**Background**

Tailors and sample rooms cut single plies and small lays of cloth, often one garment at a time. Shears tire the hand, and the large cutting machines are too heavy to steer round a curve. These customers need a small corded round knife cutter that one hand pushes along a chalk line on the table.

**Goals**

- Cut lays up to 20 mm thick, and part the bottom ply cleanly.
- Slide under a lay that lies flat, with the line in sight where the knife enters.
- Knife edge speed of 4 to 6 m/s under load, so that synthetics don't melt.
- Sharpen the knife in place, with less than 12 N from a finger.
- Change the knife with hand tools, without opening the drive.

**Constraints**

- Volume: 4,000 a year. Works cost: US$90 at most.
- Mass: 3.2 kg at most, without cord and front guard.
- Supply: 110 V, 50/60 Hz, 300 W at most, through the detachable cords with IEC 60320 C13 connectors that customers own. Safety to IEC 62841-1.
- Takes the trade's 100 mm spare knives, sold round and many-sided: 1 mm thick, 21 mm bore with two 3 mm drive notches, 24.4 mm over their ends, and two 4 mm locking holes 61 mm apart.
- Takes our present sliding front guard, supplied separately. It hooks behind an upright lip 2 mm thick, in a groove 8 mm wide and 2 mm deep, open at both ends. Its channel runs 3.5 mm in front of the lip.
- Withstands a 150 N push on the handle, 150 N leaned on top of the motor, and a jammed knife.
- Indoor use among lint and oil.

We machine, cut gears, grind, work sheet metal and assemble. Regular suppliers cast, forge, sinter, mould plastics and rubber, heat-treat, plate, paint, wind springs and supply motors and electrical parts.

**Design reasoning**

**Finding room above the cloth**

The knife is 100 mm across and has to reach below the surface that carries the cloth. I put its axle 56 mm above the table and the deck's top at 9 mm. A corner of the knife then comes down to 6 mm, 3 mm below the deck's top. A 20 mm lay reaches 29 mm above the table, so the drive may hang no more than 27 mm below the axle. That number governs the head.

I choose the eight-sided spare. Its radius changes from 50 mm at the corners to 47.7 mm at the middle of each side, so it chops as it slices. A round knife would run more smoothly but lacks that chop. The sides still pass 0.7 mm below the deck's top.

For 4 to 6 m/s at the edge I aim at 1,000 rpm: π × 0.1 m × 1,000 / 60 = 5.2 m/s. A 250 W series motor running at 14,000 rpm under load suits the supply and needs 14:1. One bevel pair at module 1, with an 8-tooth pinion, would need a 112-tooth wheel, larger than the knife. A two-start worm on a 28-tooth gear does it with a gear only 30.4 mm across.

**Where the motor goes**

Laid flat, the motor's axis would be 76 mm above the table. Its 49.5 mm housing radius would leave 17.5 mm over the deck, too little for the lay. Upright, with the worm ahead of the axle, the housing would reach 69.5 mm forward, past the knife's front at 50 mm, and hide the line. A worm behind the axle would take the place I want for the sharpener. So the worm stays in front and the motor leans back 30°. Its housing then ends about 25 mm behind the knife's front, and the handle follows behind it.

The motor's stator and rotor weigh 1.32 kg, which leaves under 1.9 kg for everything else. I therefore buy a frameless set and let the product's own housing hold it. The gearbox is die-cast aluminium, A380. It carries both lower bearings, the gear's axle and the guard arm. The motor cover is glass-filled nylon, which also insulates. At 4,000 a year one casting die and a set of moulds pay; they ask for draft, even walls and stock on the bored seats.

Two 629 bearings carry the rotor. The worm's middle hangs 63.5 mm below the nearer one, so a 686 bearing supports its tip and floats along its seat. A rubber cup round the top 629 takes up the error between three seats and keeps hold when the nylon cover warms and grows.

**A gear that has to pass its worm**

A throated wheel would spread the tooth contact, but it can't slide along its axle past a worm already in place. The worm can't come second either: its tip bearing has a 6.5 mm radius, and the gap beside the gear is only 4.8 mm. So the gear has plain helical teeth and is turned in past the worm. Ordinary hobbing also helps the cost. The price is point contact when new, which I estimate at 980 MPa under 0.7 Nm before the bronze beds in. Bronze lasts at under half that, so the bedded contact must be worked out, and the gear enlarged if need be. The gear is a wearing part, and its life has to be tested.

The worm is case-hardened 16MnCr5, and the gear is phosphor bronze on an oil-filled bush. For a jam I take 5 Nm at the knife, with the rotor's momentum still to be worked out. Two 2.5 mm pins at 10.7 mm radius enter the knife's notches, so each carries 5,000 / (2 × 10.7) = 234 N, or 48 MPa in shear. One alone would bear 95 MPa; soft pin steel yields in shear at about 140 MPa. The lock nut only clamps.

**Holding up the machine through a slit in the cloth**

Everything above the lay stands on metal that follows the knife through the cut. A cast pillar would need draft and thickness there. I use 2.5 mm S355 sheet, 0.5 mm behind the knife, with its front edge ground at 25°. Two legs pass through the deck and fold out under it.

Someone leaning 150 N on the motor loads this standard 11.25 mm off its middle plane. After grinding, about 39 mm of leg width remains at full thickness: 150 × 11.25 / (39 × 2.5² / 6) = 42 MPa. At the cover's side edge, 44.7 mm further out, it would be 207 MPa. Backward tipping adds at most about 20 MPa, still below the 355 MPa yield. A guide plate behind the ground edge spreads lays thicker than 12 mm.

The base is 3 mm steel, pressed to a shallow dish and milled underneath to a nose 0.2 mm thick. Aluminium would save mass, but such a nose would have a third of the stiffness. Three brass rollers of 5.6 mm carry it, with the nose 0.1 mm above the table. A plain sole would drag over its whole area.

**The last ply**

A knife in a slot tends to push the bottom ply down instead of cutting it. I add a lower blade on the knife's flat side. Its carbide edge crosses the knife's edge 13.3 mm above the table, and a leaf spring holds the two together. Only the edge is carbide; the body is laser-cut, bent S355. The lower blade swings on a bronze bush, and a bridge under its nose limits the swing both ways. When the knife is out, it stops about 0.3 mm past the knife's face, so a new knife can push it open.

**Keeping the edge**

That flat side must stay flat, so the stone works on the bevel from the other side. Rubbing on the knife turns it, so it needs no drive. A sprung shaft brings it in 3 mm to the corners and 3.6 mm to the sides. The spring has a rate of about 1.27 N/mm and is compressed 3.5 mm at rest, so the finger needs 1.27 × (3.5 + 3.6) = 9 N to bring the stone to the sides of a new knife. Within the 12 N allowed, that leaves 3 N to press it on, and about 2 N when the knife is worn.

A felt oils the knife and swings aside for a knife change. A plastic plate covers the knife's rear edge and comes off with a thumb screw. Its face stands 3.8 mm out from the knife, too far to follow in the cut, so the plate ends 21.5 mm above the deck, clear of a 20 mm lay. That alone would bare 8.5 mm more of the knife's rear edge. A tail only 1.5 mm thick therefore goes on down to 13 mm above the deck, 0.5 mm beside the knife, with its front edge sloped at 25°. Tail, knife gap and standard together take up 6 mm of the cut. To keep the stone off the plate's wing, a collar on the shaft ends the advance at 4.5 mm. The screwed sleeve can therefore follow the stone's wear, but only about 3.5 mm of wear on the knife's radius.

**Mains beside bare metal**

Users touch the base and gearbox, so these are earthed. I use a C14 inlet, a fuse and a rocker in the live lead, and a separate earth screw on a post of the gearbox. Serrated washers earth the two long cover screws. These may be drawn to 1 Nm only, because the brush holders cut into the bosses of their inserts. I estimate 29 MPa in the nylon there, to be tested.

**Making and assembling**

Apart from the base, sheet parts are laser-cut and bent; at this volume progressive dies mostly wouldn't pay. Pins, standard screws, bearings, brush gear, knife and electrical parts are bought.

The stator, air guide and rotor go into the cover, which is then lowered onto the gearbox. Terminal box, handle and wiring follow, then the gear on its axle. Base, standard, lower blade and rollers are joined on the bench and screwed on as one. The knife, lock nut, sharpener, oiler and guards come last.

**Check against the brief**

- Lay of 20 mm: to be tested. There is room for it: 26 mm is clear between deck and gearbox, and 21.5 mm under the thick part of the plastic plate. How such a lay passes the plate's thin tail, the standard and the guide plate in the cut has to be tried.
- Clean bottom ply, and sliding under the lay: to be tested in trial cuts.
- Line in sight: the motor stays behind the knife's front, but the guard arm stands ahead of it; to be tested with users.
- Edge speed: 5.0 to 5.2 m/s at the motor's rated speed. A series motor runs faster under less load and passes 6 m/s just above 16,000 rpm, so the range isn't shown without its speed curve.
- Sharpening: by calculation 9 N brings the stone to the knife; whether the 3 N left is enough to grind with is to be tested.
- Knife change: met, with a pin wrench and a locking pin; the drive stays closed.
- Mass: the pieces add up to about 2.9 kg of the 3.2 kg allowed; to be confirmed by weighing, with leads.
- Supply: 110 V and the inlet fit; 250 W is under the 300 W if it is input, which the motor's order must state. IEC 62841-1: to be tested.
- Spare knives: met by a 20.96 mm seat, 2.5 mm pins 23.9 mm over their ends, and a locking hole at 30.5 mm radius.
- Front guard: the lip and groove have the given sizes, but the guard's hold is to be tested. The cutter must not be used without it.
- Push, lean and jam: the standard (227 of 355 MPa) and drive pins hold the loads taken; the gear's teeth, the joints and the handle are to be tested.
- Cost: not costed; it must be, against the US$90, before release. The frameless motor, hobbed gear, bent sheet and trade knife serve it.
- Volume: the processes are chosen for 4,000 a year.
- Lint and oil: felt seals the gear, but the motor's air slots have no lint screen. One must be added unless tests show that the motor stays clear.

design.py (build123d, millimetres) builds the pieces and their assembly, and ends with product, the parts list, where each made piece names the folder of its shop programs. Its other words: bodies: what moves as one, the first standing still; joins: how the copies of a body hold; joints: a tree, each at 0 in the pose drawn; stops: copies that meet at the end of a range; couples: gears, screws, belts and cables; rolls: how it runs on the floor; springs: their two ends; cables: drawn only; order: each copy with the way it comes from, and how far; show: about six seconds of the product at work; along: threaded on before the wire is fixed; bends: pressed aside as the other moves; yearly: how many are made in a year; spec: the ratings, loads, sizes and flows of such a product; turn: leaves its place by turning. Part 1 of 3:

FILE: design.py
"""Round knife cloth cutter: a series motor drives an eight-sided blade through a worm."""
from functools import cache
from math import acos, cos, degrees, pi, radians, sin, tan

from build123d import *


CUT = Mode.SUBTRACT
CLEAR = {2: 2.4, 2.5: 2.9, 3: 3.4, 4: 4.5}  # clearance holes, ISO 273 medium
PITCH = {2: 0.4, 2.5: 0.45, 4: 0.7, 5: 0.8, 6: 1}
PILOT = 2.4  # for 2.9 tapping screws
WAVE_T = 0.5  # spring washers, pressed flat
GRIND = 0.1  # stock on faces that are ground
NECK, RELIEF, RELIEF_OVER = 1.4, 1.5, 0.3  # thread reliefs: width outside, width inside, over the major diameter

# Blade, lock nut
BLADE_D, BLADE_T, BLADE_BORE, SIDES, SIDE_R, BEVEL = 100, 1, 21, 8, 120, 15  # the trade's RS-100 knife
LOCK_HOLE_D, LOCK_HOLE_R = 4, 30.5
LOCK_HOLE = Pos(-LOCK_HOLE_R, 0)  # its match in the standard
NUT_D, NUT_FACE_D, NUT_H, NUT_RIM = 33, 21, 8, 3.5
WRENCH_D, WRENCH_R, WRENCH_FLOOR = 4, 13, 2.5
NOSE_D, NOSE_H, NUT_DEPTH, FINE = 16, 5, 6.8, 1  # M16 x 1
PIN_D, PIN_HOLE, PIN_R, PIN_L, PIN_TOP = 2.5, 2.48, 10.7, 6, -0.1  # ISO 2338 pins
PIN_FLOOR = PIN_TOP - PIN_L - 0.3

# Worm drive, 14 to 1
MODULE, TEETH, STARTS, HELIX, PRESSURE, BACKLASH, CENTRES = 1, 28, 2, 10, 20, 0.1, 20
GEAR_R, WORM_R = MODULE * TEETH / cos(radians(HELIX)) / 2, MODULE * STARTS / sin(radians(HELIX)) / 2
LEAD = STARTS * pi * MODULE / cos(radians(HELIX))
WORM_D, WORM_ROOT_D, WORM_HUB_D, WORM_GROOVE, WORM_HALF = 13.5, 9, 12, 0.8, 7
WORM_TIP, WORM_NECK, WORM_HUB, WORM_TOP, CROSS_PIN_Z = -16.5, -8, 16, 30, 24
END_BORE, END_D, END_W = END_BEARING = 6, 13, 5  # 686 bearing on the worm's tip
END_JOURNAL, END_TOP, END_FLOOR = END_BORE + 0.005, -11, -17
GEAR_HUB_D, HUB_HOLE, GEAR_FRONT, GEAR_BACK = 25.8, 26.5, -9.7, -18.3
AXLE_D, BUSH_D, BUSH_L = 8, 11, 16  # oil-filled bush in the gear
AXLE_PILOT, AXLE_HEAD_D, AXLE_SLOT = 6, 10.5, (1.5, 1.5)
AXLE_TOP, AXLE_HEAD, AXLE_SHOULDER, AXLE_THREAD, AXLE_END = 1, GEAR_BACK + BUSH_L + 0.05, -18.4, -24.6, -33
AXLE_SEATS = [(AXLE_D - 0.03, AXLE_SHOULDER, AXLE_HEAD), (AXLE_PILOT - 0.02, -23, AXLE_SHOULDER)]

# Places. HEAD: the blade's centre, z toward the nut. MOTOR: the worm's middle, z up the motor
AXLE_Z, MOTOR_Y, LEAN = 56, 14, 30
HEAD = Pos(0, 0, AXLE_Z) * Rot(90, 0, 0)
MOTOR = Pos(0, MOTOR_Y, AXLE_Z) * Rot(0, LEAN, 0) * Pos(-CENTRES, 0, 0)
SIDE = MOTOR.inverse() * HEAD  # the blade's place on the gearbox
FLIP, NEAR, FAR, BACK = Rot(180, 0, 0), Rot(90, 0, 0), Rot(-90, 0, 0), Rot(0, 90, 0)
KNIFE, ROTOR = HEAD * Rot(0, 0, 110.5), MOTOR * Rot(0, 0, 77)

# Gearbox
BOWL_Z, BOWL_R, FLOOR_Z, SEAM_Z, SEAM_R, SPIGOT_D, SPIGOT_Z = 54.5, 40, 58, 80.5, 49.5, 94.5, 82.5
ARM_R, ARM_BACK, HOOD_R, HOOD_FRONT, HOOD_END, TIP_X, DIE_DRAFT, BLEND = 53.5, -11, 51, 1, 35, -51.5, 1.5, 1
RAIL_T, RAIL_GROOVE, RAIL_H = 2, 8, 2  # the front guard hooks behind this rail
PAD_Z, WEB_Z, WEB_T, POCKET_D, POCKET_Z, THRUST_D, BOSS_Z, STOCK = -4, -4.6, 2.6, 32, -19.6, 16, -24, 0.4
RING_SEAT_D, RING_Z, RING = 35, -6.4, (25, 35.5, 3)  # felt seal on the gear's hub: free bore, outside and thickness
WEB = [(TIP_X, 32, 1.5), (TIP_X, -4, 1.5), (-37, -4, 5), (-9, -21, 20), (21, -21, 9),
       (29, -8, 12), (29, 24, 8), (41.5, 41.5), (-14.5, 73.5), (-12, 48), (-20, 32)]
WEB_POCKET = [(-47.5, -0.5, 2), (-20, -2, 2), (25.5, -2, 2), (25.5, 25, 8), (33, 39, 2),
              (-10, 64, 2), (-8, 49, 4), (-32, 40, 30), (-47.5, 19, 20)]
BARREL_R, BARREL_END, TUNNEL_D, HUB_TOP, OUTLETS = 10.6, -20.5, 15.8, 68, (15, 37, 59, 153, 175)
STANDARD_SCREWS, SCREW_BOSS_Z = [(-35, 19), (15, 30), (17, -14)], -14
TIE_R, TIE_SEAT = 39, 63.5  # the two screws that draw the motor cover down, at 1 Nm; serrated washers on bare seats earth them
TIES = [(0, -TIE_R), (0, TIE_R)]
UNDERSIDE = Pos(0, 0, BOWL_Z) * Rot(-1, 0, 0)
FAR_UNDERSIDE = UNDERSIDE * Pos(0, -MOTOR_Y - ARM_BACK) * Rot(2, 0, 0)
THUMB = UNDERSIDE * Pos(15.5, -25)  # the safety plate's screw
POST, POST_W, POST_IN, POST_OUT, POST_TOP = Rot(0, 0, 16), 9, 39, 45.7, 98  # earth post, bare of paint, that rises behind the terminal box
EARTH, TAG_T = POST * Pos(0, POST_OUT, SPIGOT_Z) * Rot(DIE_DRAFT - 90, 0, 180) * Pos(0, 10.5), 0.8
GREASE = Pos(5, 17, 0) * FAR

# Motor: a frameless set in two 629 bearings
BEARING_BORE, BEARING_D, BEARING_W = BEARING = 9, 26, 8
BEARING_Z, PRELOAD_GAP, RUBBER_T = (59.5, 192), 1.2, 1
SEAT_Z, FAN_Z = BEARING_Z[0] - PRELOAD_GAP, BEARING_Z[0] + BEARING_W
STATOR_D, STACK_Z, STACK_TOP, COIL_R, COIL_H, COMMUTATOR_R = 70, 114, 154, 25, 10, 11
STATOR_SCREWS, TIE_BOSS_Z = [(-29, 0), (29, 0)], 156
INSERT_HOLE, INSERT_L, INSERT_BOSS_R = 5.6, 12, 5.8  # M4 heat-set inserts, 6.3 over the knurl
YOKE_HALF, YOKE_WEB, YOKE_CHEEK = 13, 3.6, 2.8  # carries a cover screw's pull round the brush holder's bore
INSERTS = [Pos(*at, STACK_TOP) for at in STATOR_SCREWS] + [Pos(*at, TIE_BOSS_Z) for at in TIES]
SHAFT_END_D, FAN_SEAT_D, FAN_FLAT, FAN_D, FAN_DISC, FAN_H, FAN_BLADES = 7, 11, 4.7, 60, 2.5, 14, 12
GUIDE_D, GUIDE_T, FUNNEL_R, EYE_R, FUNNEL_H, TUBE_H, GUIDE_KEY_R = 93.2, 2, 31, 22, 7, 30, 44

# Motor cover, terminal box
WALL, TOP_R, SHOULDER_Z, CROWN_Z = 2.5, 44.7, 201.5, 213
BRUSH_Z, HOLDER_D, HOLDER_SEAT = 177, 15, 46
HOLDER_CLIP, HOLDER_GROOVE = (12, 23, 1.3), 32  # DIN 6799
BRUSHES = [Pos(0, 0, BRUSH_Z) * side for side in (NEAR, FAR)]
BRUSH_L, BRUSH_SPRING = 16, (0.4, 4.5, 15)  # wire, outside, fitted length
CAP_Z = COMMUTATOR_R + BRUSH_L + BRUSH_SPRING[2]
VENT_GRID, WIRE_HOLE_D, WIRE_HOLES = (7, 17, 5, 2), 7.5, [Pos(12, 0, 93) * FAR, Pos(0, 7, 118) * BACK]
EARTH_WINDOW = (-18.5, -7.5, 88, 105, 5)
LUG_T, LUG_SCREWS = 4, [(62, 107), (62, 130)]
BOX_W, BOX_Y, BOX_H, BOX_Z, BOX_TOP, BOX_WALL = 48, 46, 27, 82, 134, 2
BOX_SCREWS, BOX_BOSS = [Pos(x, BOX_Y, 112) * FAR for x in (-15, 15)], 13.5
INLET, INLET_SCREWS = Pos(0, BOX_Y + BOX_H / 2, BOX_TOP), [(-20, 0), (20, 0)]  # IEC 60320 C14
INLET_FLANGE, INLET_PILOT, INLET_TAG, INLET_PINS = 2.5, 11.5, -22, {"live": (-7, -2), "neutral": (7, -2), "earth": (0, 2)}  # into the mouth, earth up: live is left
FUSE, FUSE_THREAD, FUSE_FLOOR, FUSE_MOUTH = Pos(0, BOX_Y + BOX_H, 104) * FAR, 12, -13, 4  # panel fuse holder
FUSE_TAGS = {"end": (0, 0, -20), "side": (0, 5, -18)}
FUSE_D, FUSE_L = 5.2, 20  # IEC 60127

# Handle. GRIP: its seam
GRIP = HEAD * Pos(0, 0, -MOTOR_Y)
LUG = [GRIP.inverse() * MOTOR * NEAR * Pos(*at) for at in LUG_SCREWS]
HANDLE_HALF, HANDLE_EDGE, HANDLE_END, DROOP, HEAD_WELL = 14, 5, 205, 10, 3
HANDLE = [(50, 66), (73.5, 52.5, 5.5), (94, 64.5, 25), (HANDLE_END, 45.5, 7), (HANDLE_END, 64, 35),
          (195, 84.5, 13), (104.5, 99, 4), (110.5, 110, 5.5), (88, 123)]
HANDLE_SCREWS, SCREW_WELL, NUT_WELL = [(142, 75), (188, 67)], 10.5, 9.5
CAPACITOR, CAPACITOR_LUG, CAPACITOR_TAGS = Pos(165, 71, 0.8) * Rot(0, 0, -DROOP) * FLIP, 3, [(-13, -9, -2), (-13, -9, 6)]
SWITCH, SWITCH_HOLE = Pos(112.5, 81) * Rot(0, 0, -DROOP), (12.9, 19.2)  # 21 x 15 rocker switch

# Base
BASE_T, DECK_Z, NOSE_Z, RAKE, RIM_T, WINDOW_R = 3, 9, 0.1, 0.2, 0.2, 0.8
UNDER_Z = DECK_Z - BASE_T
RIM, DECK = (-90.5, 28.5, 32, 108, 63, 37), (-53, 23, 6, 88, 46, 20)  # front x, half width, radius; the same behind
UNDER_INSET = (0.3, -0.9, -0.6, -0.6, -0.9, -0.6)  # of these sizes on the underside, so that the slopes keep the sheet's thickness
SOLE = Pos(RIM[0], 0, NOSE_Z) * Rot(0, -RAKE, 0) * Pos(-RIM[0], 0)  # the rim's milled underside: only the nose skims the table
WINDOW = [(-41, -9.5), (13, -9.5), (13, -21.5), (36, -21.5), (36, -5), (34, -5), (34, 4.5), (11.5, 4.5), (11.5, 7), (-15, 7), (-15, 2), (-41, 2)]
FOOT_SCREWS = [(43.5, -13), (3, 13)]
SINK_D, SINK_HOLE, SMALL_SINK_D = 9, 4.8, 5.7  # for ISO 10642 M4 (ISO 273 coarse) and M2.5
CARRIERS = {"front": (-47, 14, [0]), "rear": (71, 20.5, [-31, 31])}  # x, screws' y, rollers' y
ROLLER_D, ROLLER_L, ROLLER_BORE, ROLLER_PIN_L, EAR_GAP, BRACKET_T, BRACKET_R = 5.6, 11, PIN_D + 0.1, 14, 11.6, 1, 0.5
ROLLERS = [Pos(x, y, ROLLER_D / 2) * FAR for x, _, places in CARRIERS.values() for y in places]
BRIDGE, BRIDGE_SCREWS = Pos(-26.5, -7, UNDER_Z), [(0, -14.5), (0, 14.5)]
BRIDGE_LEGS, BRIDGE_HOLE = (-10.5, 5.5), 3.4  # the lower blade's two stops, set in the play of the holes
BRACKET_SCREWS = [Pos(x, side * y, UNDER_Z) for x, y, _ in CARRIERS.values() for side in (-1, 1)] + [BRIDGE * Pos(*at) for at in BRIDGE_SCREWS]

# Standard, lower blade, leaf springs
STANDARD_T, STANDARD_R, NEAR_LEG = 2.5, 49, (13.5, 33.5)
FAR_LEG, KNEE = (-14, 10.5), UNDER_Z + STANDARD_T - AXLE_Z
PROW_TOP, PROW_ANGLE, PROW_LAND = -21, 25, 0.2  # the upright edge that follows in the cut, from under the deck to the top of the throat
PROW, PROW_EDGE = HEAD * Pos(FAR_LEG[0], 0, PAD_Z + STANDARD_T - PROW_LAND) * FLIP, [(0, -KNEE), (0, -PROW_TOP)]
GUIDE_SCREWS, GUIDE_PLATE_T, GUIDE_PLATE_H = [(2, -29), (10, -29)], 2, 12
FEATHER_X, FEATHER_ANGLE, FEATHER_LAND = -9, 15, 0.1  # the guide plate's front edge
FEATHER, FEATHER_EDGE = HEAD * Pos(FEATHER_X, GUIDE_SCREWS[0][1], PAD_Z - FEATHER_LAND) * FLIP, [(0, GUIDE_PLATE_H), (0, -GUIDE_PLATE_H)]
PIVOT, COLLAR_D, COLLAR_BORE, COLLAR_T = (21.5, -14), 12, 4.3, 2.7
PIVOT_D, PIVOT_HOLE, PIVOT_FLATS, PIVOT_Z, PIVOT_FLANGE = 8, 6.5, 10, 0.7, 1.85
LOWER_T, LOWER_Z, LOWER_FRONT, LOWER_BACK, LOWER_EDGE, LOWER_RISE, LOWER_BEVEL, SWING = 1.5, 1.9, -38.5, -9, (-33, 12), 10.5, 60, 2
CARBIDE_T, CARBIDE_H, CARBIDE_END, CARBIDE_BEVEL, LEAD_IN = 2, 4, -12, 75, (5, 1.2)
CARBIDE_DROP = CARBIDE_T / tan(radians(CARBIDE_BEVEL))
SHEAR_X, SHEAR_Z, TOE_IN, LOWER_LEAN = -26, 13.3, 1.4, 3  # set like a scissor blade: it touches only where the edges cross
LOWER = Pos(SHEAR_X, 0) * Rot(0, 0, -TOE_IN) * Pos(-SHEAR_X, 0)
LOWER_FACE = Pos(0, 0, SHEAR_Z) * Rot(90 - LOWER_LEAN, 0, 0) * Pos(0, -SHEAR_Z)  # the carbide's face
BRAZE = LOWER_FACE * Pos(0, -CARBIDE_DROP, CARBIDE_T)  # its back
LEAF, LEAF_T, LEAF_SCREWS = Pos(-1.2, -25.5, UNDER_Z) * Rot(0, 0, -9), 0.6, [(-3.3, 0), (3.3, 0)]
SPRING_SCREWS = [LEAF * Pos(*at) for at in LEAF_SCREWS]
SMALL_SCREWS = [at * Pos(0, 0, -grip) * FLIP for places, grip in ((BRACKET_SCREWS, BRACKET_T), (SPRING_SCREWS, LEAF_T + 0.5)) for at in places]
STRIP_T, STRIP_Y, STRIP_THREAD = 0.4, 6.8, 6.5
STRIP = Pos(TIP_X, 20.8, ARM_BACK) * Rot(0, DIE_DRAFT - 90, 0) * Pos(-ARM_BACK - STRIP_Y, 0)

# Safety plate, oiler, sharpener
PLATE_Z, PLATE_T, CREASE_R, CREASE_ANGLE = 1.2, 2.6, 48, 18
FLANGE, FLANGE_T, FLANGE_END = SIDE.inverse() * UNDERSIDE, 2.2, 30
KNOB_D, KNOB_H, FLUTES, THUMB_L, THUMB_OUT = 8, 9.5, 24, 10, 14 * 360
PLATE = [(5, 43.5), (30, 36.5, 25), (42, 14, 25), (35, -13, 40), (25.2, -25.5, 2), (47.6, -25.5, 1), (54.5, -15, 8),
         (84, 12.5, 17), (63.5, 31.5, 17), (45, 30, 5), (34.4, 40.2), (35.2, 41.6), (-0.3, 62.1)]
PLATE_BORDER = [(38, 12), (43.3, 9.5), (37.6, -14, 40), (30.9, -22.8, 1), (50, -22.8), (50, -40), (10, -40)]
PLATE_FOOT = [(39.8, -33.5), (41.8, -33.5), (50.7, -20), (48.7, -20)]  # rests on the standard, outside the blade
TAIL_Z, TAIL_T, TAIL_EDGE = 0.5, 1.5, [(35, -22), (26, -32)]  # the plate's thin tail covers the blade's rear edge within the lay
TAIL = [*TAIL_EDGE, (29, -34), (42, -34, 1), (49.6, -22)]
TAIL_ROOT = [(31, -25.5), (47, -25.5), (49.5, -21), (35, -21)]
OILER, OILER_D, OILER_BACK, OILER_FACE, OILER_REACH = Pos(-5.5, 57.5) * Rot(0, 0, 16), 11.5, 2, 9, 13.5
OILER_HEAD_D, OILER_SLOT = 8.3, (1, 1.2)
FELT_D, FELT_SEAT_D, FELT_T, FELT_SQUEEZE = 7.3, 6.5, 6, 0.6
OILER_LIFT, OILER_FLOOR, OILER_TIP, OILER_SPRING = 2.2, -1, -12, (0.7, 8.3, 7.5)
KEY_W, KEY_H, PARKED = 2, 1.2, -90  # a key on the gearbox holds the oiler at work or parked
STONE_D, STONE_T, STONE_R, STONE_ANGLE = 35, 9, 56, 20
ARM_FRAME = Rot(0, 0, STONE_ANGLE)
STONE = ARM_FRAME * Pos(BLADE_D / 2, 0) * Rot(0, -BEVEL, 0) * Pos(STONE_R - BLADE_D / 2, 0) * FLIP
SHARPENER = HEAD * STONE
STONE_BORE, STONE_SEAT_D, STONE_BEARING_W = STONE_BEARING = 5, 13, 4  # shielded 695 bearing
STROKE, STONE_RECESS, STONE_THREAD, PLUNGER_D, PLUNGER_SPRING = 3, 3.5, 5.5, 6, (0.8, 9.4, 14)
STONE_BEARING_Z = STROKE + STONE_RECESS
PLUNGER_TIP = STONE_BEARING_Z + 0.25
SIDE_STROKE, FULL_STROKE = 3.6, 4.5  # the stone meets the corners at STROKE and the sides at SIDE_STROKE; the rest is for wear
SLEEVE_D, SLEEVE_KNOB_D, SLEEVE_Z, SLEEVE_NECK, SLEEVE_KNOB, SLEEVE_TOP = 10, 13, 15, 32, 34, 37
ARM_T, ARM_SEAT, ARM_SCREWS, ARM_THREAD = 4, 20, [(21, -7), (21, 7)], 9.5

# Grease cup
CUP_D, CUP_BORE, CUP_PASSAGE, CUP_STEM, CUP_NECK, CUP_FLOOR, CUP_TOP, CUP_FLATS = 12, 8, 2, -9.5, 2, 3, 13, 13
CAP_D, CAP_DEPTH, CAP_TRAVEL = 15, 8, 2


def outline(*corners):
    """A sketch through corners (x, y) or (x, y, radius)."""
    with BuildSketch() as sketch:
        Polygon(*[c[:2] for c in corners], align=None)
        for x, y, *radius in corners:
            if radius:
                fillet(sketch.vertices().sort_by_distance((x, y))[0], *radius)
    return sketch.face()


def oblong(x0, x1, y0, y1, radius=0):
    with BuildSketch() as sketch:
        with Locations(((x0 + x1) / 2, (y0 + y1) / 2)):
            RectangleRounded(x1 - x0, y1 - y0, radius) if radius else Rectangle(x1 - x0, y1 - y0)
    return sketch.face()


def bent(t, r, *middle):
    """The section of a sheet t thick along its middle line, with the inside radius r."""
    with BuildSketch() as sketch:
        with BuildLine():
            FilletPolyline(*middle, radius=r + t / 2)
        trace(line_width=t)
    return sketch.face()


def pad(sketch, z0, z1, draft=0, mode=Mode.ADD, blend=0):
    """Extrudes a sketch from z0 to z1, narrowing by the draft, and rounds the edges at z1 by the blend."""
    prism = extrude(sketch, abs(z1 - z0), taper=draft, mode=Mode.PRIVATE)
    if blend:
        prism = prism.fillet(blend, prism.faces().sort_by(Axis.Z)[-1].edges())
    add(Pos(0, 0, z0) * (prism if z1 > z0 else prism.mirror(Plane.XY)), mode=mode)


def turn(*corners, mode=Mode.ADD):
    """Revolves corners (radius, z) about z."""
    add(revolve(Plane.XZ * outline(*corners), Axis.Z, mode=Mode.PRIVATE), mode=mode)


def boss(d, z0, z1, draft=0, mode=Mode.ADD):
    turn((0, z0), (d / 2, z0), (d / 2 - abs(z1 - z0) * tan(radians(draft)), z1), (0, z1), mode=mode)


def bore(d, z0, z1, draft=0):
    boss(d, z0, z1, draft, CUT)


def step(d, z0, z1, c0=0, c1=0):
    """One diameter of a shaft from z0 up to z1, with the chamfers c0 and c1."""
    turn(*dict.fromkeys([(0, z0), (d / 2 - c0, z0), (d / 2, z0 + c0), (d / 2, z1 - c1), (d / 2 - c1, z1), (0, z1)]))


def countersink(d, z):
    turn((0, z), (d / 2, z), (0, z - d / 2), mode=CUT)


def bevel(a, b, angle, t):
    """Grinds a sheet t thick to an edge from a to b at z = 0; the metal lies left of it."""
    run = Vector(b) - Vector(a)
    section = outline((t / tan(radians(angle)), t), (-1, t), (-1, 0), (0, 0))
    add(extrude(Plane(Vector(a), run.rotate(Axis.Z, 90), run) * section, run.length, run, mode=Mode.PRIVATE), mode=CUT)


def slotted(d, top, width, depth):
    pad(oblong(-d, d, -width / 2, width / 2), top - depth, top, mode=CUT)


def spanner_flats(across, z0, z1):
    for side in (-1, 1):
        pad(Pos(0, side * across) * oblong(-across, across, -across / 2, across / 2), z0, z1, mode=CUT)


def tapped(d, depth):
    """A blind thread down from z = 0, drilled three pitches deeper."""
    r, end = (d - PITCH[d]) / 2, -depth - 3 * PITCH[d]
    turn((0, 0), (d / 2, 0), (d / 2, -depth), (r, -depth), (r, end), (0, end - 0.6 * r), mode=CUT)


# ---------------------------------------------------------------- gearbox and drive

@cache
def head_outline():
    """Guard arm, neck and the web round the gears."""
    with BuildSketch() as sketch:
        Circle(ARM_R)
        add(oblong(TIP_X, 0, 20, ARM_R), mode=Mode.INTERSECT)
        add(outline(*WEB))
        for corner, radius in (((-12.5, 52), 10), ((-43, 32), 5)):
            fillet(sketch.vertices().sort_by_distance(corner)[0], radius)
    return sketch.face()

@cache
def bowl_body():
    with BuildPart() as p:
        seam, spigot = SEAM_Z + STOCK, SPIGOT_D / 2 + STOCK
        turn((0, BOWL_Z - 0.1), (BOWL_R - 0.3, BOWL_Z - 0.1, 2), (SEAM_R, SEAM_Z - 1.5), (SEAM_R, seam), (spigot, seam), (spigot, SPIGOT_Z), (0, SPIGOT_Z))
        with Locations(UNDERSIDE, FAR_UNDERSIDE):
            pad(oblong(-50, 50, -50, 50), -5, 0, mode=CUT)
        with PolarLocations(TIE_R, 2, 90):
            pad(outline((-4.2, -4, 3.5), (12, -4.8), (12, 4.8), (-4.2, 4, 3.5)), BOWL_Z - 1, TIE_SEAT, mode=CUT)
    return p.part

@cache
def bowl_room():  # the inside of the bowl and the worm's tunnel
    with BuildPart() as room:
        turn((0, HUB_TOP), (16, HUB_TOP, 1), (16.6, FLOOR_Z, 1.5), (BOWL_R - 2, FLOOR_Z, 2), (44.4, 75.5, 5), (44.8, SPIGOT_Z), (0, SPIGOT_Z))
        with PolarLocations(TIE_R, 2, 90):
            pad(oblong(-7.5, 20, -7.5, 7.5, 7), FLOOR_Z - 1, TIE_SEAT + 4, 3, CUT)
        with Locations(tuple(THUMB.position)[:2]):
            bore(10, FLOOR_Z - 1, FLOOR_Z + 6, 4)
        with Locations(POST):
            pad(oblong(-POST_W / 2 - 0.7, POST_W / 2 + 0.7, POST_IN - 0.7, 55, 1.5), FLOOR_Z - 1, SPIGOT_Z, 1, CUT)
        boss(BEARING_D + 1.2, HUB_TOP, HUB_TOP - 2, 45)
        boss(BEARING_D - 2 * STOCK, HUB_TOP, SEAT_Z + STOCK, 3)
        boss(20, SEAT_Z + STOCK, FLOOR_Z, 5)
        seat, floor = END_D / 2 - STOCK, END_FLOOR + STOCK
        turn((0, FLOOR_Z), (TUNNEL_D / 2, FLOOR_Z), (TUNNEL_D / 2 - 0.7, WORM_NECK), (seat, END_TOP), (seat - 0.3, floor), (0, floor))
    return room.part


def rail_groove():
    with BuildPart() as room:
        pad(oblong(TIP_X + RAIL_T, TIP_X + RAIL_T + RAIL_GROOVE, -8, 38), ARM_BACK, ARM_BACK + RAIL_H, 5, blend=0.5)
    return room.part


@cache
def gearbox_casting():
    with BuildPart() as p:
        with Locations(SIDE):
            pad(head_outline(), ARM_BACK, HOOD_FRONT, DIE_DRAFT, blend=BLEND)
            pad(oblong(-60, -30, -10, HOOD_END), HOOD_FRONT + 1, WEB_Z, 3, CUT)
            pad(head_outline(), ARM_BACK, PAD_Z + STANDARD_T, DIE_DRAFT, blend=BLEND)
            pad(outline(*WEB_POCKET), ARM_BACK, WEB_Z - WEB_T, 5, CUT, BLEND)
            add(rail_groove(), mode=CUT)
        turn((0, BARREL_END), (BARREL_R - 0.7, BARREL_END, 4.5), (BARREL_R, BOWL_Z + 2), (0, BOWL_Z + 2))
        with Locations(NEAR):
            pad(oblong(-BARREL_R - 0.4, BARREL_R + 0.4, BARREL_END - 0.4, BOWL_Z + 20, 5), MOTOR_Y + WEB_Z - 1, 0, DIE_DRAFT)
        split(bisect_by=Plane.XY.offset(FLOOR_Z - 1.8), keep=Keep.BOTTOM)
        with Locations(SIDE):
            bore(2 * STANDARD_R + 1, HOOD_FRONT + 1, WEB_Z, 2)
            pad(outline((-10.7, 40), (-10.7, -30), (60, -30), (60, 80), (-13.2, 80), (-11.6, 58)), HOOD_FRONT + 1, WEB_Z, 1, CUT)
            bore(2 * HOOD_R + 0.2, HOOD_FRONT + 1, PAD_Z + STANDARD_T, 2)
            boss(POCKET_D + 7, WEB_Z - 1, BOSS_Z, DIE_DRAFT)
            boss(POCKET_D + 6, WEB_Z, PAD_Z + STOCK)
            with Locations(*STANDARD_SCREWS, OILER):
                boss(9.5, WEB_Z - 1, SCREW_BOSS_Z, 2)
                boss(9, WEB_Z, PAD_Z)
            with Locations(*STANDARD_SCREWS):
                boss(9, PAD_Z, PAD_Z + STOCK)
            with Locations(OILER):
                pad(oblong(-KEY_W / 2, KEY_W / 2, -5.8, -3.2), WEB_Z, PAD_Z + KEY_H, 2)
            with Locations(ARM_FRAME), Locations(*ARM_SCREWS):
                boss(9.5, WEB_Z - 1, BOSS_Z, DIE_DRAFT)
        with Locations(GREASE):
            boss(12, -GREASE.position.Y - 8, 0, DIE_DRAFT)
            bore(4.4, 0, -8, 2)
        with Locations(NEAR):  # stop for the safety plate
            pad(oblong(FLANGE_END + 0.3, FLANGE_END + 3.8, 51.5, BOWL_Z + 1.5, 1.5), MOTOR_Y + WEB_Z - 1, MOTOR_Y + 7, 1)
        add(bowl_body())
        add(bowl_room(), mode=CUT)
        with Locations(POST):
            pad(oblong(-POST_W / 2, POST_W / 2, POST_IN, POST_OUT, 0.8), SPIGOT_Z, POST_TOP, DIE_DRAFT)
        with Locations(SIDE):
            bore(POCKET_D + 1, PAD_Z + STOCK, POCKET_Z + STOCK, 2.5)
            with Locations(*STANDARD_SCREWS, OILER):
                bore(2.9, PAD_Z + STOCK, SCREW_BOSS_Z + 2, 2)
        with Locations(*[Rot(0, 0, angle) for angle in OUTLETS]):
            pad(oblong(21, 35, -2.2, 2.2, 2), FLOOR_Z + 1, BOWL_Z - 1, 5, CUT)
    return p.part


def make_gearbox():
    with BuildPart() as p:
        add(gearbox_casting())
        turn((SPIGOT_D / 2, SEAM_Z), (60, SEAM_Z), (60, SPIGOT_Z), (SPIGOT_D / 2, SPIGOT_Z), mode=CUT)
        bore(BEARING_D, SEAT_Z, SEAM_Z)  # seat of a 629 bearing
        bore(END_D, END_FLOOR, 0)  # seat of a 686 bearing, which floats along it
        bore(END_D - 0.2, END_FLOOR - 0.5, 0)
        with Locations(*TIES):
            bore(CLEAR[4], TIE_SEAT, TIE_SEAT + 4)
        with Locations(SIDE):
            bore(POCKET_D + 8, PAD_Z, 0)
            bore(RING_SEAT_D, RING_Z, 0)
            bore(THRUST_D, POCKET_Z, 0)
            bore(AXLE_PILOT, POCKET_Z, BOSS_Z)
            with Locations(*STANDARD_SCREWS):
                bore(10, PAD_Z, 0)
            with Locations(*STANDARD_SCREWS, OILER):
                bore(4, PAD_Z, SCREW_BOSS_Z)
            with Locations(ARM_FRAME), Locations(*ARM_SCREWS), Locations(Pos(0, 0, BOSS_Z) * FLIP):
                tapped(4, ARM_THREAD)
        with Locations(THUMB, EARTH * FLIP):
            bore(4, -1, 11)
        with Locations(GREASE):
            bore(6, CUP_STEM - 4.5, 0)
        with Locations(SIDE * STRIP):
            tapped(2, STRIP_THREAD)
    return p.part


def worm_blank(stock=0):
    with BuildPart() as p:
        step(END_JOURNAL + 2 * stock, WORM_TIP, END_TOP, 0.4)
        step(END_BORE + 1.5, END_TOP, WORM_NECK)
        step(WORM_ROOT_D - 0.4, WORM_NECK, WORM_HUB)
        step(WORM_D, -WORM_HALF, WORM_HALF, 1)
        step(WORM_HUB_D, WORM_HUB, WORM_TOP, 0, 0.4)
        bore(SHAFT_END_D - 2 * stock, WORM_HUB + 2, WORM_TOP)
    return p.part


def make_worm():  # pressed and pinned on the rotor, with its tip in a ball bearing
    root, top = WORM_ROOT_D / 2, WORM_D / 2 + 0.3
    half = WORM_GROOVE / 2 + (top - root) * tan(radians(PRESSURE))
    section = Plane.XZ * outline((root, -WORM_GROOVE / 2), (top, -half), (top, half), (root, WORM_GROOVE / 2))
    groove = sweep(section, Helix(LEAD, LEAD, WORM_R), is_frenet=True)
    with BuildPart() as p:
        add(worm_blank())
        for start in range(STARTS):
            for k in range(-2, 2):
                add(Pos(0, 0, k * LEAD) * Rot(0, 0, 90 + start * 360 / STARTS) * groove, mode=CUT)
        with Locations(Pos(0, 0, CROSS_PIN_Z) * BACK):
            bore(PIN_D, -7, 7)
    return p.part


def gear_section():
    base, root, tip = GEAR_R * cos(radians(PRESSURE + 0.3)), GEAR_R - 1.25 * MODULE, GEAR_R + MODULE
    involute = lambda r: tan(a := acos(min(base / r, 1))) - a
    half = lambda r: degrees(pi / 2 / TEETH - BACKLASH / 2 / GEAR_R + involute(GEAR_R) - involute(r))
    radii = [base + (tip - base) * k / 4 for k in range(5)]
    with BuildSketch() as sketch:
        with BuildLine():
            for k in range(TEETH):
                at = lambda r, side, n=k: Vector(r, 0).rotate(Axis.Z, n * 360 / TEETH + side * half(r))
                for side in (-1, 1):
                    Spline(*[at(r, side) for r in [root, *radii]])
                RadiusArc(at(tip, 1), at(tip, -1), tip)
                RadiusArc(at(root, -1, k + 1), at(root, 1), root)
        make_face()
    return sketch.face()


def gear_hub():
    with BuildPart() as p:
        step(GEAR_HUB_D, GEAR_FRONT, -BLADE_T)
        step(BLADE_BORE - 0.04, -BLADE_T, PIN_TOP)
        step(NOSE_D - 1.4, PIN_TOP, NECK)
        step(NOSE_D, NECK, NOSE_H, 0, 0.6)
        bore(BUSH_D, GEAR_BACK, NOSE_H)
    return p.part


def make_knife_gear():  # carries the blade on its nose
    width = GEAR_FRONT - GEAR_BACK
    twist = degrees(width * tan(radians(HELIX)) / GEAR_R)
    with BuildPart() as p:
        add(Solid.extrude_linear_with_rotation(Pos(0, 0, GEAR_BACK) * Rot(0, 0, -twist / 2) * gear_section(), (0, 0, GEAR_BACK), (0, 0, width), twist))
        bore(BUSH_D, GEAR_BACK, GEAR_FRONT)
        add(gear_hub())
        with PolarLocations(PIN_R, 2):
            bore(PIN_HOLE, PIN_FLOOR, 0)
            bore(PIN_D - 0.1, PIN_FLOOR - 0.5, 0)
    return p.part


def make_axle(stock=0):  # clamped in the gearbox; its head keeps the gear on
    with BuildPart() as p:
        step(AXLE_HEAD_D, AXLE_HEAD, AXLE_TOP, 0, 0.4)
        for d, z0, z1 in AXLE_SEATS:
            step(d + 2 * stock, z0, z1)
        step(3.9, AXLE_THREAD, BOSS_Z + 1)
        step(5, AXLE_END, AXLE_THREAD, 0.6)
        slotted(AXLE_HEAD_D, AXLE_TOP, *AXLE_SLOT)
    return p.part


def make_lock_nut():
    with BuildPart() as p:
        turn((0, 0), (NUT_D / 2, 0), (NUT_D / 2, NUT_RIM), (NUT_FACE_D / 2, NUT_H), (0, NUT_H))
        bore(NOSE_D, 0, NUT_DEPTH)
        bore(NOSE_D + RELIEF_OVER, NUT_DEPTH - RELIEF, NUT_DEPTH)
        with PolarLocations(WRENCH_R, 2):
            bore(WRENCH_D, WRENCH_FLOOR, NUT_H)
    return p.part


def make_grease_cup(flats=True):
    with BuildPart() as p:
        step(6, CUP_STEM, -CUP_NECK, 0.6)
        step(4.6, -CUP_NECK, 0)
        step(CAP_D, 0, CUP_FLOOR)
        step(CUP_D - 1.4, CUP_FLOOR, CUP_FLOOR + CUP_NECK)
        step(CUP_D, CUP_FLOOR + CUP_NECK, CUP_TOP, 0, 0.6)
        bore(CUP_BORE, CUP_FLOOR, CUP_TOP)
        bore(CUP_PASSAGE, CUP_STEM, CUP_FLOOR)
        if flats:
            spanner_flats(CUP_FLATS, 0, CUP_FLOOR)
    return p.part


def make_grease_cap():
    with BuildPart() as p:
        step(CAP_D, -CAP_DEPTH, 1.5, 0, 0.5)
        bore(CUP_D, -CAP_DEPTH, 0)
        bore(CUP_D + RELIEF_OVER, -RELIEF, 0)
    return p.part


# ---------------------------------------------------------------- motor housing and handle

@cache
def cover_body(inset=0):
    seam, shoulder, crown = (SEAM_R - inset, SEAM_Z), (TOP_R - inset, SHOULDER_Z - 0.6 * inset), (0, CROWN_Z - inset)
    with BuildPart() as p:
        with BuildSketch(Plane.XZ) as sketch:
            with BuildLine():
                Polyline(crown, (0, SEAM_Z), seam, shoulder)
                TangentArc(crown, shoulder, tangent=(1, 0))
            make_face()
            fillet(sketch.vertices().sort_by_distance((TOP_R, SHOULDER_Z))[0], 4 - inset)
        revolve(axis=Axis.Z)
    return p.part


@cache
def cover_room():  # the inside of the motor cover
    with BuildPart() as room:
        add(cover_body(WALL))
        seat, ledge, r = BEARING_D + 2 * RUBBER_T, BEARING_Z[1] + BEARING_W + RUBBER_T, INSERT_BOSS_R
        bore(seat + 4.4, CROWN_Z, BEARING_Z[1], 0.6)
        with Locations(*STATOR_SCREWS):
            bore(2 * r, CROWN_Z, STACK_TOP, 0.6)
        with PolarLocations(TIE_R, 2, 90):
            pad(oblong(-r, 15, -r, r, r - 0.2), CROWN_Z, TIE_BOSS_Z, 0.6, CUT)
            yoke = oblong(-r, 15, -YOKE_HALF, YOKE_HALF, 3) - oblong(YOKE_WEB - r, 20, YOKE_CHEEK - YOKE_HALF, YOKE_HALF - YOKE_CHEEK, 1)
            pad(yoke, CROWN_Z, TIE_BOSS_Z, 0.6, CUT)
        with PolarLocations(0, 4, 45):  # ribs that seat and centre the stator, and hold the air guide down
            pad(oblong(STATOR_D / 2 - 5, 50, -1.4, 1.4), CROWN_Z, STACK_TOP, 0.6, CUT)
            pad(oblong(STATOR_D / 2 - 1.5, 50, -1.4, 1.4), CROWN_Z, STACK_TOP - 20, 0.6, CUT)
            pad(oblong(44.9, 50, -1.1, 1.1), STACK_TOP - 22, SPIGOT_Z + GUIDE_T, 0.6, CUT)
        pad(oblong(-50, -GUIDE_KEY_R, -1.5, 1.5), TIE_BOSS_Z + 2, SPIGOT_Z, 0.6, CUT)  # key for the air guide
        boss(STATOR_D, STACK_Z, STACK_TOP)
        boss(STATOR_D + 2, STACK_TOP - 20, STACK_TOP - 17, 30)
        boss(seat + 0.1, BEARING_Z[1], ledge, 0.6)
        boss(BEARING_D - 2.5, BEARING_Z[1], CROWN_Z - 3.2, 0.6)
        with Locations(*INSERTS):
            boss(INSERT_HOLE, 0, INSERT_L + 1)
            boss(INSERT_HOLE - 0.1, INSERT_L + 1, 55, 0.6)
        add(cover_body(WALL), mode=Mode.INTERSECT)
        boss(SPIGOT_D + 0.8, SEAM_Z, SPIGOT_Z + 0.5, 0.6)
        with PolarLocations(SPIGOT_D / 2 + 0.8, 8, 22.5):  # crush ribs that centre the mouth on the spigot
            bore(1.7, SPIGOT_Z + 0.5, SEAM_Z, 4)
    return room.part


def cover_moulding():
    with BuildPart() as p:
        with Locations(NEAR):  # seat of the terminal box
            pad(box_outline(-0.2), -36, -BOX_Y, 1)
            pad(box_outline(BOX_WALL), -BOX_Y, -36, 1, CUT)
        with Locations(*BOX_SCREWS):
            boss(6.6, -6, BOX_BOSS, 1)
        with Locations(BACK):  # lug for the handle
            pad(oblong(-135, -102, -LUG_T / 2 - 0.15, LUG_T / 2 + 0.15, 1), 46, 66.5, 0.6)
        add(cover_body())
        add(cover_room(), mode=CUT)
        with Locations(*BOX_SCREWS):
            bore(PILOT + 0.1, BOX_BOSS, 1.5, 0.6)
        with Locations(*WIRE_HOLES):
            bore(WIRE_HOLE_D, 52, 43, 1)
        with Locations(NEAR):
            pad(oblong(*EARTH_WINDOW), -50, -41, 1, CUT)
        with Locations(BACK), Locations((-BRUSH_Z, 0)), GridLocations(*VENT_GRID):  # air inlets
            pad(oblong(-1.6, 1.6, -6, 6, 1.4), 48, 38, 1, CUT)
    return p.part


def make_motor_cover():
    with BuildPart() as p:
        add(cover_moulding())
        with Locations(*BRUSHES):
            bore(HOLDER_D, 30, 50)
        with Locations(NEAR), Locations(*LUG_SCREWS):
            bore(CLEAR[3], -LUG_T, LUG_T)
    return p.part


def make_bearing_cup():  # squeezed between the top bearing and its seat, so that the ring stays fast when the cover is hot
    inside, outside, top = BEARING_D / 2 - 0.2, BEARING_D / 2 + RUBBER_T + 0.05, BEARING_W + RUBBER_T
    with BuildPart() as p:
        step(2 * outside, 0, top, 0, 0.4)
        turn((0, 0), (inside + 0.5, 0), (inside, 1), (inside, BEARING_W), (0, BEARING_W), mode=CUT)
        bore(BEARING_D - 4, 0, top)
    return p.part


def box_outline(inset):
    x, z0, z1 = BOX_W / 2 - inset, BOX_Z + inset, BOX_TOP + 0.5 - inset
    return outline((-x, z0, 16 - inset), (x, z0, 16 - inset), (x, z1), (-x, z1))


@cache
def box_body(inset=0):
    with BuildPart() as p:
        with Locations(NEAR):
            pad(box_outline(inset), -BOX_Y, inset - BOX_Y - BOX_H, 1)
        fillet(p.faces().sort_by(Axis.Y)[-1].edges().sort_by(Axis.Z)[:-1], 14.5 - inset)
        split(bisect_by=Plane.XY.offset(BOX_TOP), keep=Keep.BOTTOM)
    return p.part


def inlet_outline(play=0):
    x, y = 13.5 + play, 9.7 + play
    return outline((-x, -y), (x, -y), (x, y - 5), (x - 5, y), (5 - x, y), (-x, y - 5))


def make_terminal_box():
    with BuildPart() as p:
        add(box_body())
        add(box_body(BOX_WALL), mode=CUT)
        with Locations(*BOX_SCREWS):
            boss(10.4, BOX_H, BOX_BOSS, 1)
        with Locations(NEAR), Locations(*INLET_SCREWS):
            pad(oblong(-3.4, 3.4, BOX_TOP - 13.5, BOX_TOP + 0.5), -BOX_Y - BOX_H, -BOX_Y - 10, 1)
        add(box_body(), mode=Mode.INTERSECT)
        add(cover_body(-0.08), mode=CUT)
        with Locations(*BOX_SCREWS):
            bore(6.6, BOX_H, BOX_BOSS + 2, 1)
            bore(3.2, BOX_BOSS, BOX_H)
        with Locations(FUSE):
            bore(FUSE_THREAD + 0.3, -BOX_WALL, 0, 1)
        with Locations(INLET):
            pad(inlet_outline(0.2), -2.6, 1, mode=CUT)
            with Locations(*INLET_SCREWS):
                bore(PILOT, 0, -INLET_PILOT, 0.6)
    return p.part


@cache
def handle_body(inset=0):
    """The near half of the grip, from its seam."""
    with BuildPart() as p:
        with BuildSketch(mode=Mode.PRIVATE) as sketch:
            add(outline(*HANDLE))
            if inset:
                offset(amount=-inset)
        pad(sketch.face(), 0, HANDLE_HALF - inset, 1.5, blend=HANDLE_EDGE - inset)
    return p.part

@cache
def handle_shell():
    with BuildPart() as p:
        add(handle_body())
        add(handle_body(WALL), mode=CUT)
        with Locations(*LUG):
            boss(9.6, HANDLE_HALF - 2, LUG_T / 2 + 0.05, 1)
        with Locations(*HANDLE_SCREWS):
            boss(7, HANDLE_HALF - 2, 0, 1)
        with Locations(GRIP.inverse() * MOTOR):
            add(cover_body(-0.08), mode=CUT)
        with Locations(*LUG):
            bore(CLEAR[3] + 0.1, 0, HANDLE_HALF, 0.6)
    return p.part

def make_handle():
    with BuildPart() as p:
        add(handle_shell())
        with Locations(*LUG):
            bore(6.5, HANDLE_HALF, HANDLE_HALF - HEAD_WELL, 1)
        with Locations(*HANDLE_SCREWS):
            boss(4.8, 0, -1.2)
            bore(PILOT, -1.2, HANDLE_HALF - WALL, 0.6)
        with Locations(tuple(CAPACITOR.position)[:2]):
            boss(7, HANDLE_HALF - 2, CAPACITOR.position.Z, 1)
            bore(PILOT, 0, HANDLE_HALF - WALL, 0.6)
        with Locations(SWITCH * Pos(0, 0, HANDLE_HALF)):
            Box(*SWITCH_HOLE, 3 * WALL, mode=CUT)
    return p.part


def make_handle_cover():  # the far half of the grip
    with BuildPart() as p:
        add(handle_shell().mirror(Plane.XY))
        with BuildSketch(mode=Mode.PRIVATE) as pocket:
            RegularPolygon(2.95, 6, major_radius=False)
        with Locations(*LUG):
            pad(pocket.face(), -HANDLE_HALF, NUT_WELL - HANDLE_HALF, 1, CUT)
        with Locations(*HANDLE_SCREWS):
            boss(10, 2 - HANDLE_HALF, 0, 1)
            bore(6.4, -HANDLE_HALF, SCREW_WELL - HANDLE_HALF, 1)
            bore(3.2, -HANDLE_HALF, 0)
            bore(5, -1.4, 0)
    return p.part


def make_fan():  # keyed on a flat of the rotor, between its shoulder and the bearing
    with BuildPart() as p:
        boss(14.4, FAN_DISC, 0)
        boss(FAN_D, FAN_DISC, FAN_DISC + 1.8)
        boss(16, FAN_DISC, FAN_H, 1)
        with PolarLocations(0, FAN_BLADES, 180 / FAN_BLADES):
            pad(oblong(15, FAN_D / 2 - 0.2, -0.75, 0.75), FAN_DISC, FAN_H, 1)
        bore(FAN_SEAT_D, 0, FAN_H)
        pad(oblong(FAN_FLAT, 6, -3.2, 3.2), 0, FAN_H)
        bore(FAN_SEAT_D + 0.6, FAN_H, FAN_H / 2, 1)
    return p.part


def make_air_guide():  # leads the air to the eye of the fan, and shuts the leads off from fan and cover screws
    with BuildPart() as p:
        turn((GUIDE_D / 2, 0), (GUIDE_D / 2, GUIDE_T), (FUNNEL_R, GUIDE_T, 2), (EYE_R + 2, FUNNEL_H), (EYE_R, FUNNEL_H), (EYE_R, FUNNEL_H - 1), (FUNNEL_R - 0.6, 0, 4))
        with Locations(*TIES):
            boss(8.6, GUIDE_T, TUBE_H, 0.8)
            bore(5.6, 0, TUBE_H, 0.8)
        with Locations(POST):  # these two notches line the cover up with the gearbox
            pad(oblong(-POST_W / 2 - 0.2, POST_W / 2 + 0.2, POST_IN - 0.5, 50, 0.5), 0, GUIDE_T, mode=CUT)
        pad(oblong(-50, -GUIDE_KEY_R, -1, 1), 0, GUIDE_T, mode=CUT)
    return p.part


# ---------------------------------------------------------------- base, standard and lower blade

def base_outline(x0, y0, r0, x1, y1, r1):
    return outline((x0, -y0, r0), (x1, -y1, r1), (x1, y1, r1), (x0, y0, r0))


def base_form(under=False):
    """The base's top or underside as a solid: deck and sloping rim."""
    with BuildPart() as p:
        for sizes, place in ((DECK, Pos(0, 0, DECK_Z)), (RIM, SOLE * Pos(0, 0, RIM_T))):
            with BuildSketch(Pos(0, 0, -BASE_T * under) * place):
                add(base_outline(*(size + inset * under for size, inset in zip(sizes, UNDER_INSET))))
        loft(ruled=True)
    return p.part


def make_base():
    with BuildPart() as p:
        add(base_form())
        with Locations(SOLE):
            pad(base_outline(*RIM), 0, RIM_T)
        add(base_form(under=True), mode=CUT)
        pad(outline(*[(x, y, WINDOW_R) for x, y in WINDOW]), 0, DECK_Z, mode=CUT)
        with Locations(*FOOT_SCREWS):
            bore(SINK_HOLE, 0, DECK_Z)
            countersink(SINK_D, DECK_Z)
        with Locations(*BRACKET_SCREWS, *SPRING_SCREWS):
            bore(2.5, 0, BASE_T)
    return p.part


def make_standard(ground=True):
    t, y = STANDARD_T, -PAD_Z - STANDARD_T / 2
    z, (far0, far1), (near0, near1) = UNDER_Z - t / 2, FAR_LEG, NEAR_LEG
    with BuildPart() as p:
        with BuildSketch(Plane(HEAD).offset(PAD_Z)):
            Circle(STANDARD_R)
            add(oblong(-60, 23, -3, 60), mode=Mode.INTERSECT)
            add(outline((-41, 0), (far0, PROW_TOP + 2, 3), (far0, KNEE), (far1, KNEE), (far1, KNEE + 3, 1.4), (near0, KNEE + 3, 1.4), (near0, KNEE), (near1, KNEE),
                        (near1, -41, 6), (39, -34.5, 2), (42.5, -34, 2), (53, -18.5, 2), (26, -12, 8), (23, 0)))
        extrude(amount=t)
        for x0, x1, side in ((*NEAR_LEG, -1), (*FAR_LEG, 1)):
            extrude(Plane.YZ.offset(x0) * bent(t, t, (y, DECK_Z + 0.5), (y, z), (y + side * 6.5, z)), x1 - x0)
        pad(outline((near0, -3.5), (near0, -24, 2), (51, -24, 5), (51, -3.5, 5)), UNDER_Z - t, UNDER_Z)  # feet
        pad(outline((far0, 9), (far1, 9), (far1, 20, 4), (far0, 20, 4)), UNDER_Z - t, UNDER_Z)
        with Locations(*FOOT_SCREWS):
            bore(4, 0, UNDER_Z)
        with Locations(PIVOT):
            bore(PIVOT_HOLE, 0, UNDER_Z)
        with Locations(HEAD):
            bore(HUB_HOLE, PAD_Z, 0)
            with Locations(LOCK_HOLE):
                bore(LOCK_HOLE_D, PAD_Z, 0)
            with Locations(*GUIDE_SCREWS):
                bore(CLEAR[2.5], PAD_Z, 0)
                countersink(SMALL_SINK_D, PAD_Z + t)
            with Locations(*STANDARD_SCREWS):
                bore(SINK_HOLE, PAD_Z, 0)
                countersink(SINK_D, PAD_Z + t)
        if ground:
            with Locations(PROW):
                bevel(*PROW_EDGE, PROW_ANGLE, t)
    return p.part


def make_guide_plate(ground=True):  # parts the cut cloth; its screws come from the blade's side and end under its face
    t, z, half = GUIDE_PLATE_T, AXLE_Z + GUIDE_SCREWS[0][1], GUIDE_PLATE_H / 2
    y = t / 2 - PAD_Z
    with BuildPart() as p:
        pad(bent(t, t, (FEATHER_X, y), (17, y), (30, y + 5)), z - half, z + half)
        with Locations(HEAD), Locations(*GUIDE_SCREWS):
            bore(2.5, PAD_Z - t, PAD_Z)
        if ground:
            with Locations(FEATHER):
                bevel(*FEATHER_EDGE, FEATHER_ANGLE, t)
    return p.part


def lower_edge(x, down=0):
    """The point of the lower blade's cutting edge at x."""
    return x, LOWER_EDGE[1] + (x - LOWER_EDGE[0]) * tan(radians(LOWER_RISE)) - down


def make_lower_blade(ground=True):
    t, front, back, z = LOWER_T, LOWER_FRONT, LOWER_BACK, LOWER_Z + LOWER_T / 2
    upright = [((h - SHEAR_Z) * tan(radians(LOWER_LEAN)) - (CARBIDE_T + t / 2) / cos(radians(LOWER_LEAN)), h) for h in (z, 18)]
    with BuildPart() as p:
        extrude(Plane.YZ.offset(front) * bent(t, 0.8 * t, (-5.5, z), *upright), back - front)
        with Locations(BRAZE):
            pad(outline((front, 0), (back, 0), (*lower_edge(back), 3), (*LOWER_EDGE, 2), (front, DECK_Z - 1)), -1, 7, mode=Mode.INTERSECT)
            if ground:
                bevel(lower_edge(back), lower_edge(front), LOWER_BEVEL, t)
        pad(outline((front, -5.5), (front, -15.3, 2), (-26, -15.3, 2), (-23.5, -13, 2), (7, -13, 5), (15, -20.5, 5), (29, -20.5, 6), (29, -5.5, 6)),
            LOWER_Z, LOWER_Z + t)
        with Locations(LOWER.inverse() * Pos(*PIVOT)):
            bore(PIVOT_D, 0, UNDER_Z)
    return p.part


def make_collar():
    with BuildPart() as p:
        step(COLLAR_D, 0, COLLAR_T, 0, 0.2)
        bore(COLLAR_BORE, 0, COLLAR_T)
        countersink(SINK_D, COLLAR_T)
    return p.part


def make_pivot_bush(flats=True):  # clamped to the foot; the lower blade swings on it
    with BuildPart() as p:
        step(COLLAR_D, PIVOT_Z, PIVOT_FLANGE)
        step(PIVOT_D - 0.12, PIVOT_FLANGE, UNDER_Z - STANDARD_T)
        step(PIVOT_HOLE - 0.06, UNDER_Z - STANDARD_T, UNDER_Z - 0.4, 0, 0.2)
        bore(4, 0, UNDER_Z)
        if flats:
            spanner_flats(PIVOT_FLATS, PIVOT_Z, PIVOT_FLANGE)
    return p.part


def make_lower_spring():  # swings the lower blade against the blade
    t, y = LEAF_T, 6.1
    with BuildPart() as p:
        pad(outline((-7, -3.5, 1), (11.5, -3.5, 1), (11.5, 3.3), (-7, 3.3, 1)), -t, 0)
        extrude(Plane.YZ.offset(5.5) * bent(t, 4 * t, (3, -t / 2), (y, -t / 2), (y, -5.4)), 6)
        pad(bent(t, 4 * t, (6, y), (3.5, y), (-21, y + 2.9)), -5.4, -5 * t - 0.1)
        with Locations(*LEAF_SCREWS):
            bore(CLEAR[2.5], -t, 0)
    return p.part


def make_bridge():  # carries the lower blade's nose and ends its swing both ways: with the blade out, 0.3 past the blade's face
    top, low, (outer, inner) = -BRACKET_T / 2, LOWER_Z - UNDER_Z - 0.3 - BRACKET_T / 2, BRIDGE_LEGS
    with BuildPart() as p:
        extrude(Plane.YZ * bent(BRACKET_T, BRACKET_R, (-18.5, top), (outer, top), (outer, low), (inner, low), (inner, top), (18.5, top)), 3.5, both=True)
        with Locations(*BRIDGE_SCREWS):
            bore(BRIDGE_HOLE, -BRACKET_T, 0)
    return p.part


def carrier(screw_y, rollers):  # a strip with two ears for each roller
    t, ear, half = BRACKET_T, (EAR_GAP + BRACKET_T) / 2, max(screw_y + 4.5, rollers[-1] + 9.5)
    with BuildPart() as p:
        pad(oblong(-5.5, 5.5, -half, half, 3), -t, 0)
        with Locations(*[(0, y) for y in rollers]):
            pad(oblong(-3.5, 3.5, -ear - 1.5, ear + 1.5), -t, 0, mode=CUT)
            with PolarLocations(0, 2), Locations(Plane.YZ):
                pad(bent(t, BRACKET_R, (ear + 1.5, -t / 2), (ear, -t / 2), (ear, 0.6 - UNDER_Z)), -2.5, 2.5)
        with Locations(Pos(0, 0, ROLLER_D / 2 - UNDER_Z) * FAR):
            bore(PIN_HOLE, -half, half)
        with Locations((0, -screw_y), (0, screw_y)):
            bore(CLEAR[2.5], -t, 0)
    return p.part


def make_front_carrier():
    return carrier(*CARRIERS["front"][1:])


def make_rear_carrier():
    return carrier(*CARRIERS["rear"][1:])


def make_roller():
    with BuildPart() as p:
        step(ROLLER_D, -ROLLER_L / 2, ROLLER_L / 2)
        bore(ROLLER_BORE, -ROLLER_L, ROLLER_L)
    return p.part


# ---------------------------------------------------------------- guards, oiler and sharpener

def make_guard_spring():  # brakes the sliding front guard
    z = STRIP_T / 2
    with BuildPart() as p:
        extrude(Plane.YZ * bent(STRIP_T, 4 * STRIP_T, (3.7, z), (-3.8, z), (-12.6, 3.7), (-22.2, z + 0.1)), 2.6, both=True)
        bore(CLEAR[2], 0, STRIP_T)
    return p.part


def plate_slab(z0, z1):
    """All that lies between two levels of the safety plate, whose wing leans out over the stone."""
    rise = 50 * tan(radians(BEVEL))
    section = outline((-50, z0), (CREASE_R, z0), (CREASE_R + 50, z0 + rise), (CREASE_R + 50, z1 + rise), (CREASE_R, z1), (-50, z1))
    return extrude(Rot(0, 0, CREASE_ANGLE) * NEAR * section, 120, both=True, mode=Mode.PRIVATE)


def plate_tail():  # follows in the cut, with its front edge sloped like the standard's
    with BuildPart() as p:
        pad(outline(*TAIL), TAIL_Z, TAIL_Z + TAIL_T)
        with Locations((0, 0, TAIL_Z + PROW_LAND)):
            bevel(*TAIL_EDGE, PROW_ANGLE, TAIL_T)
    return p.part
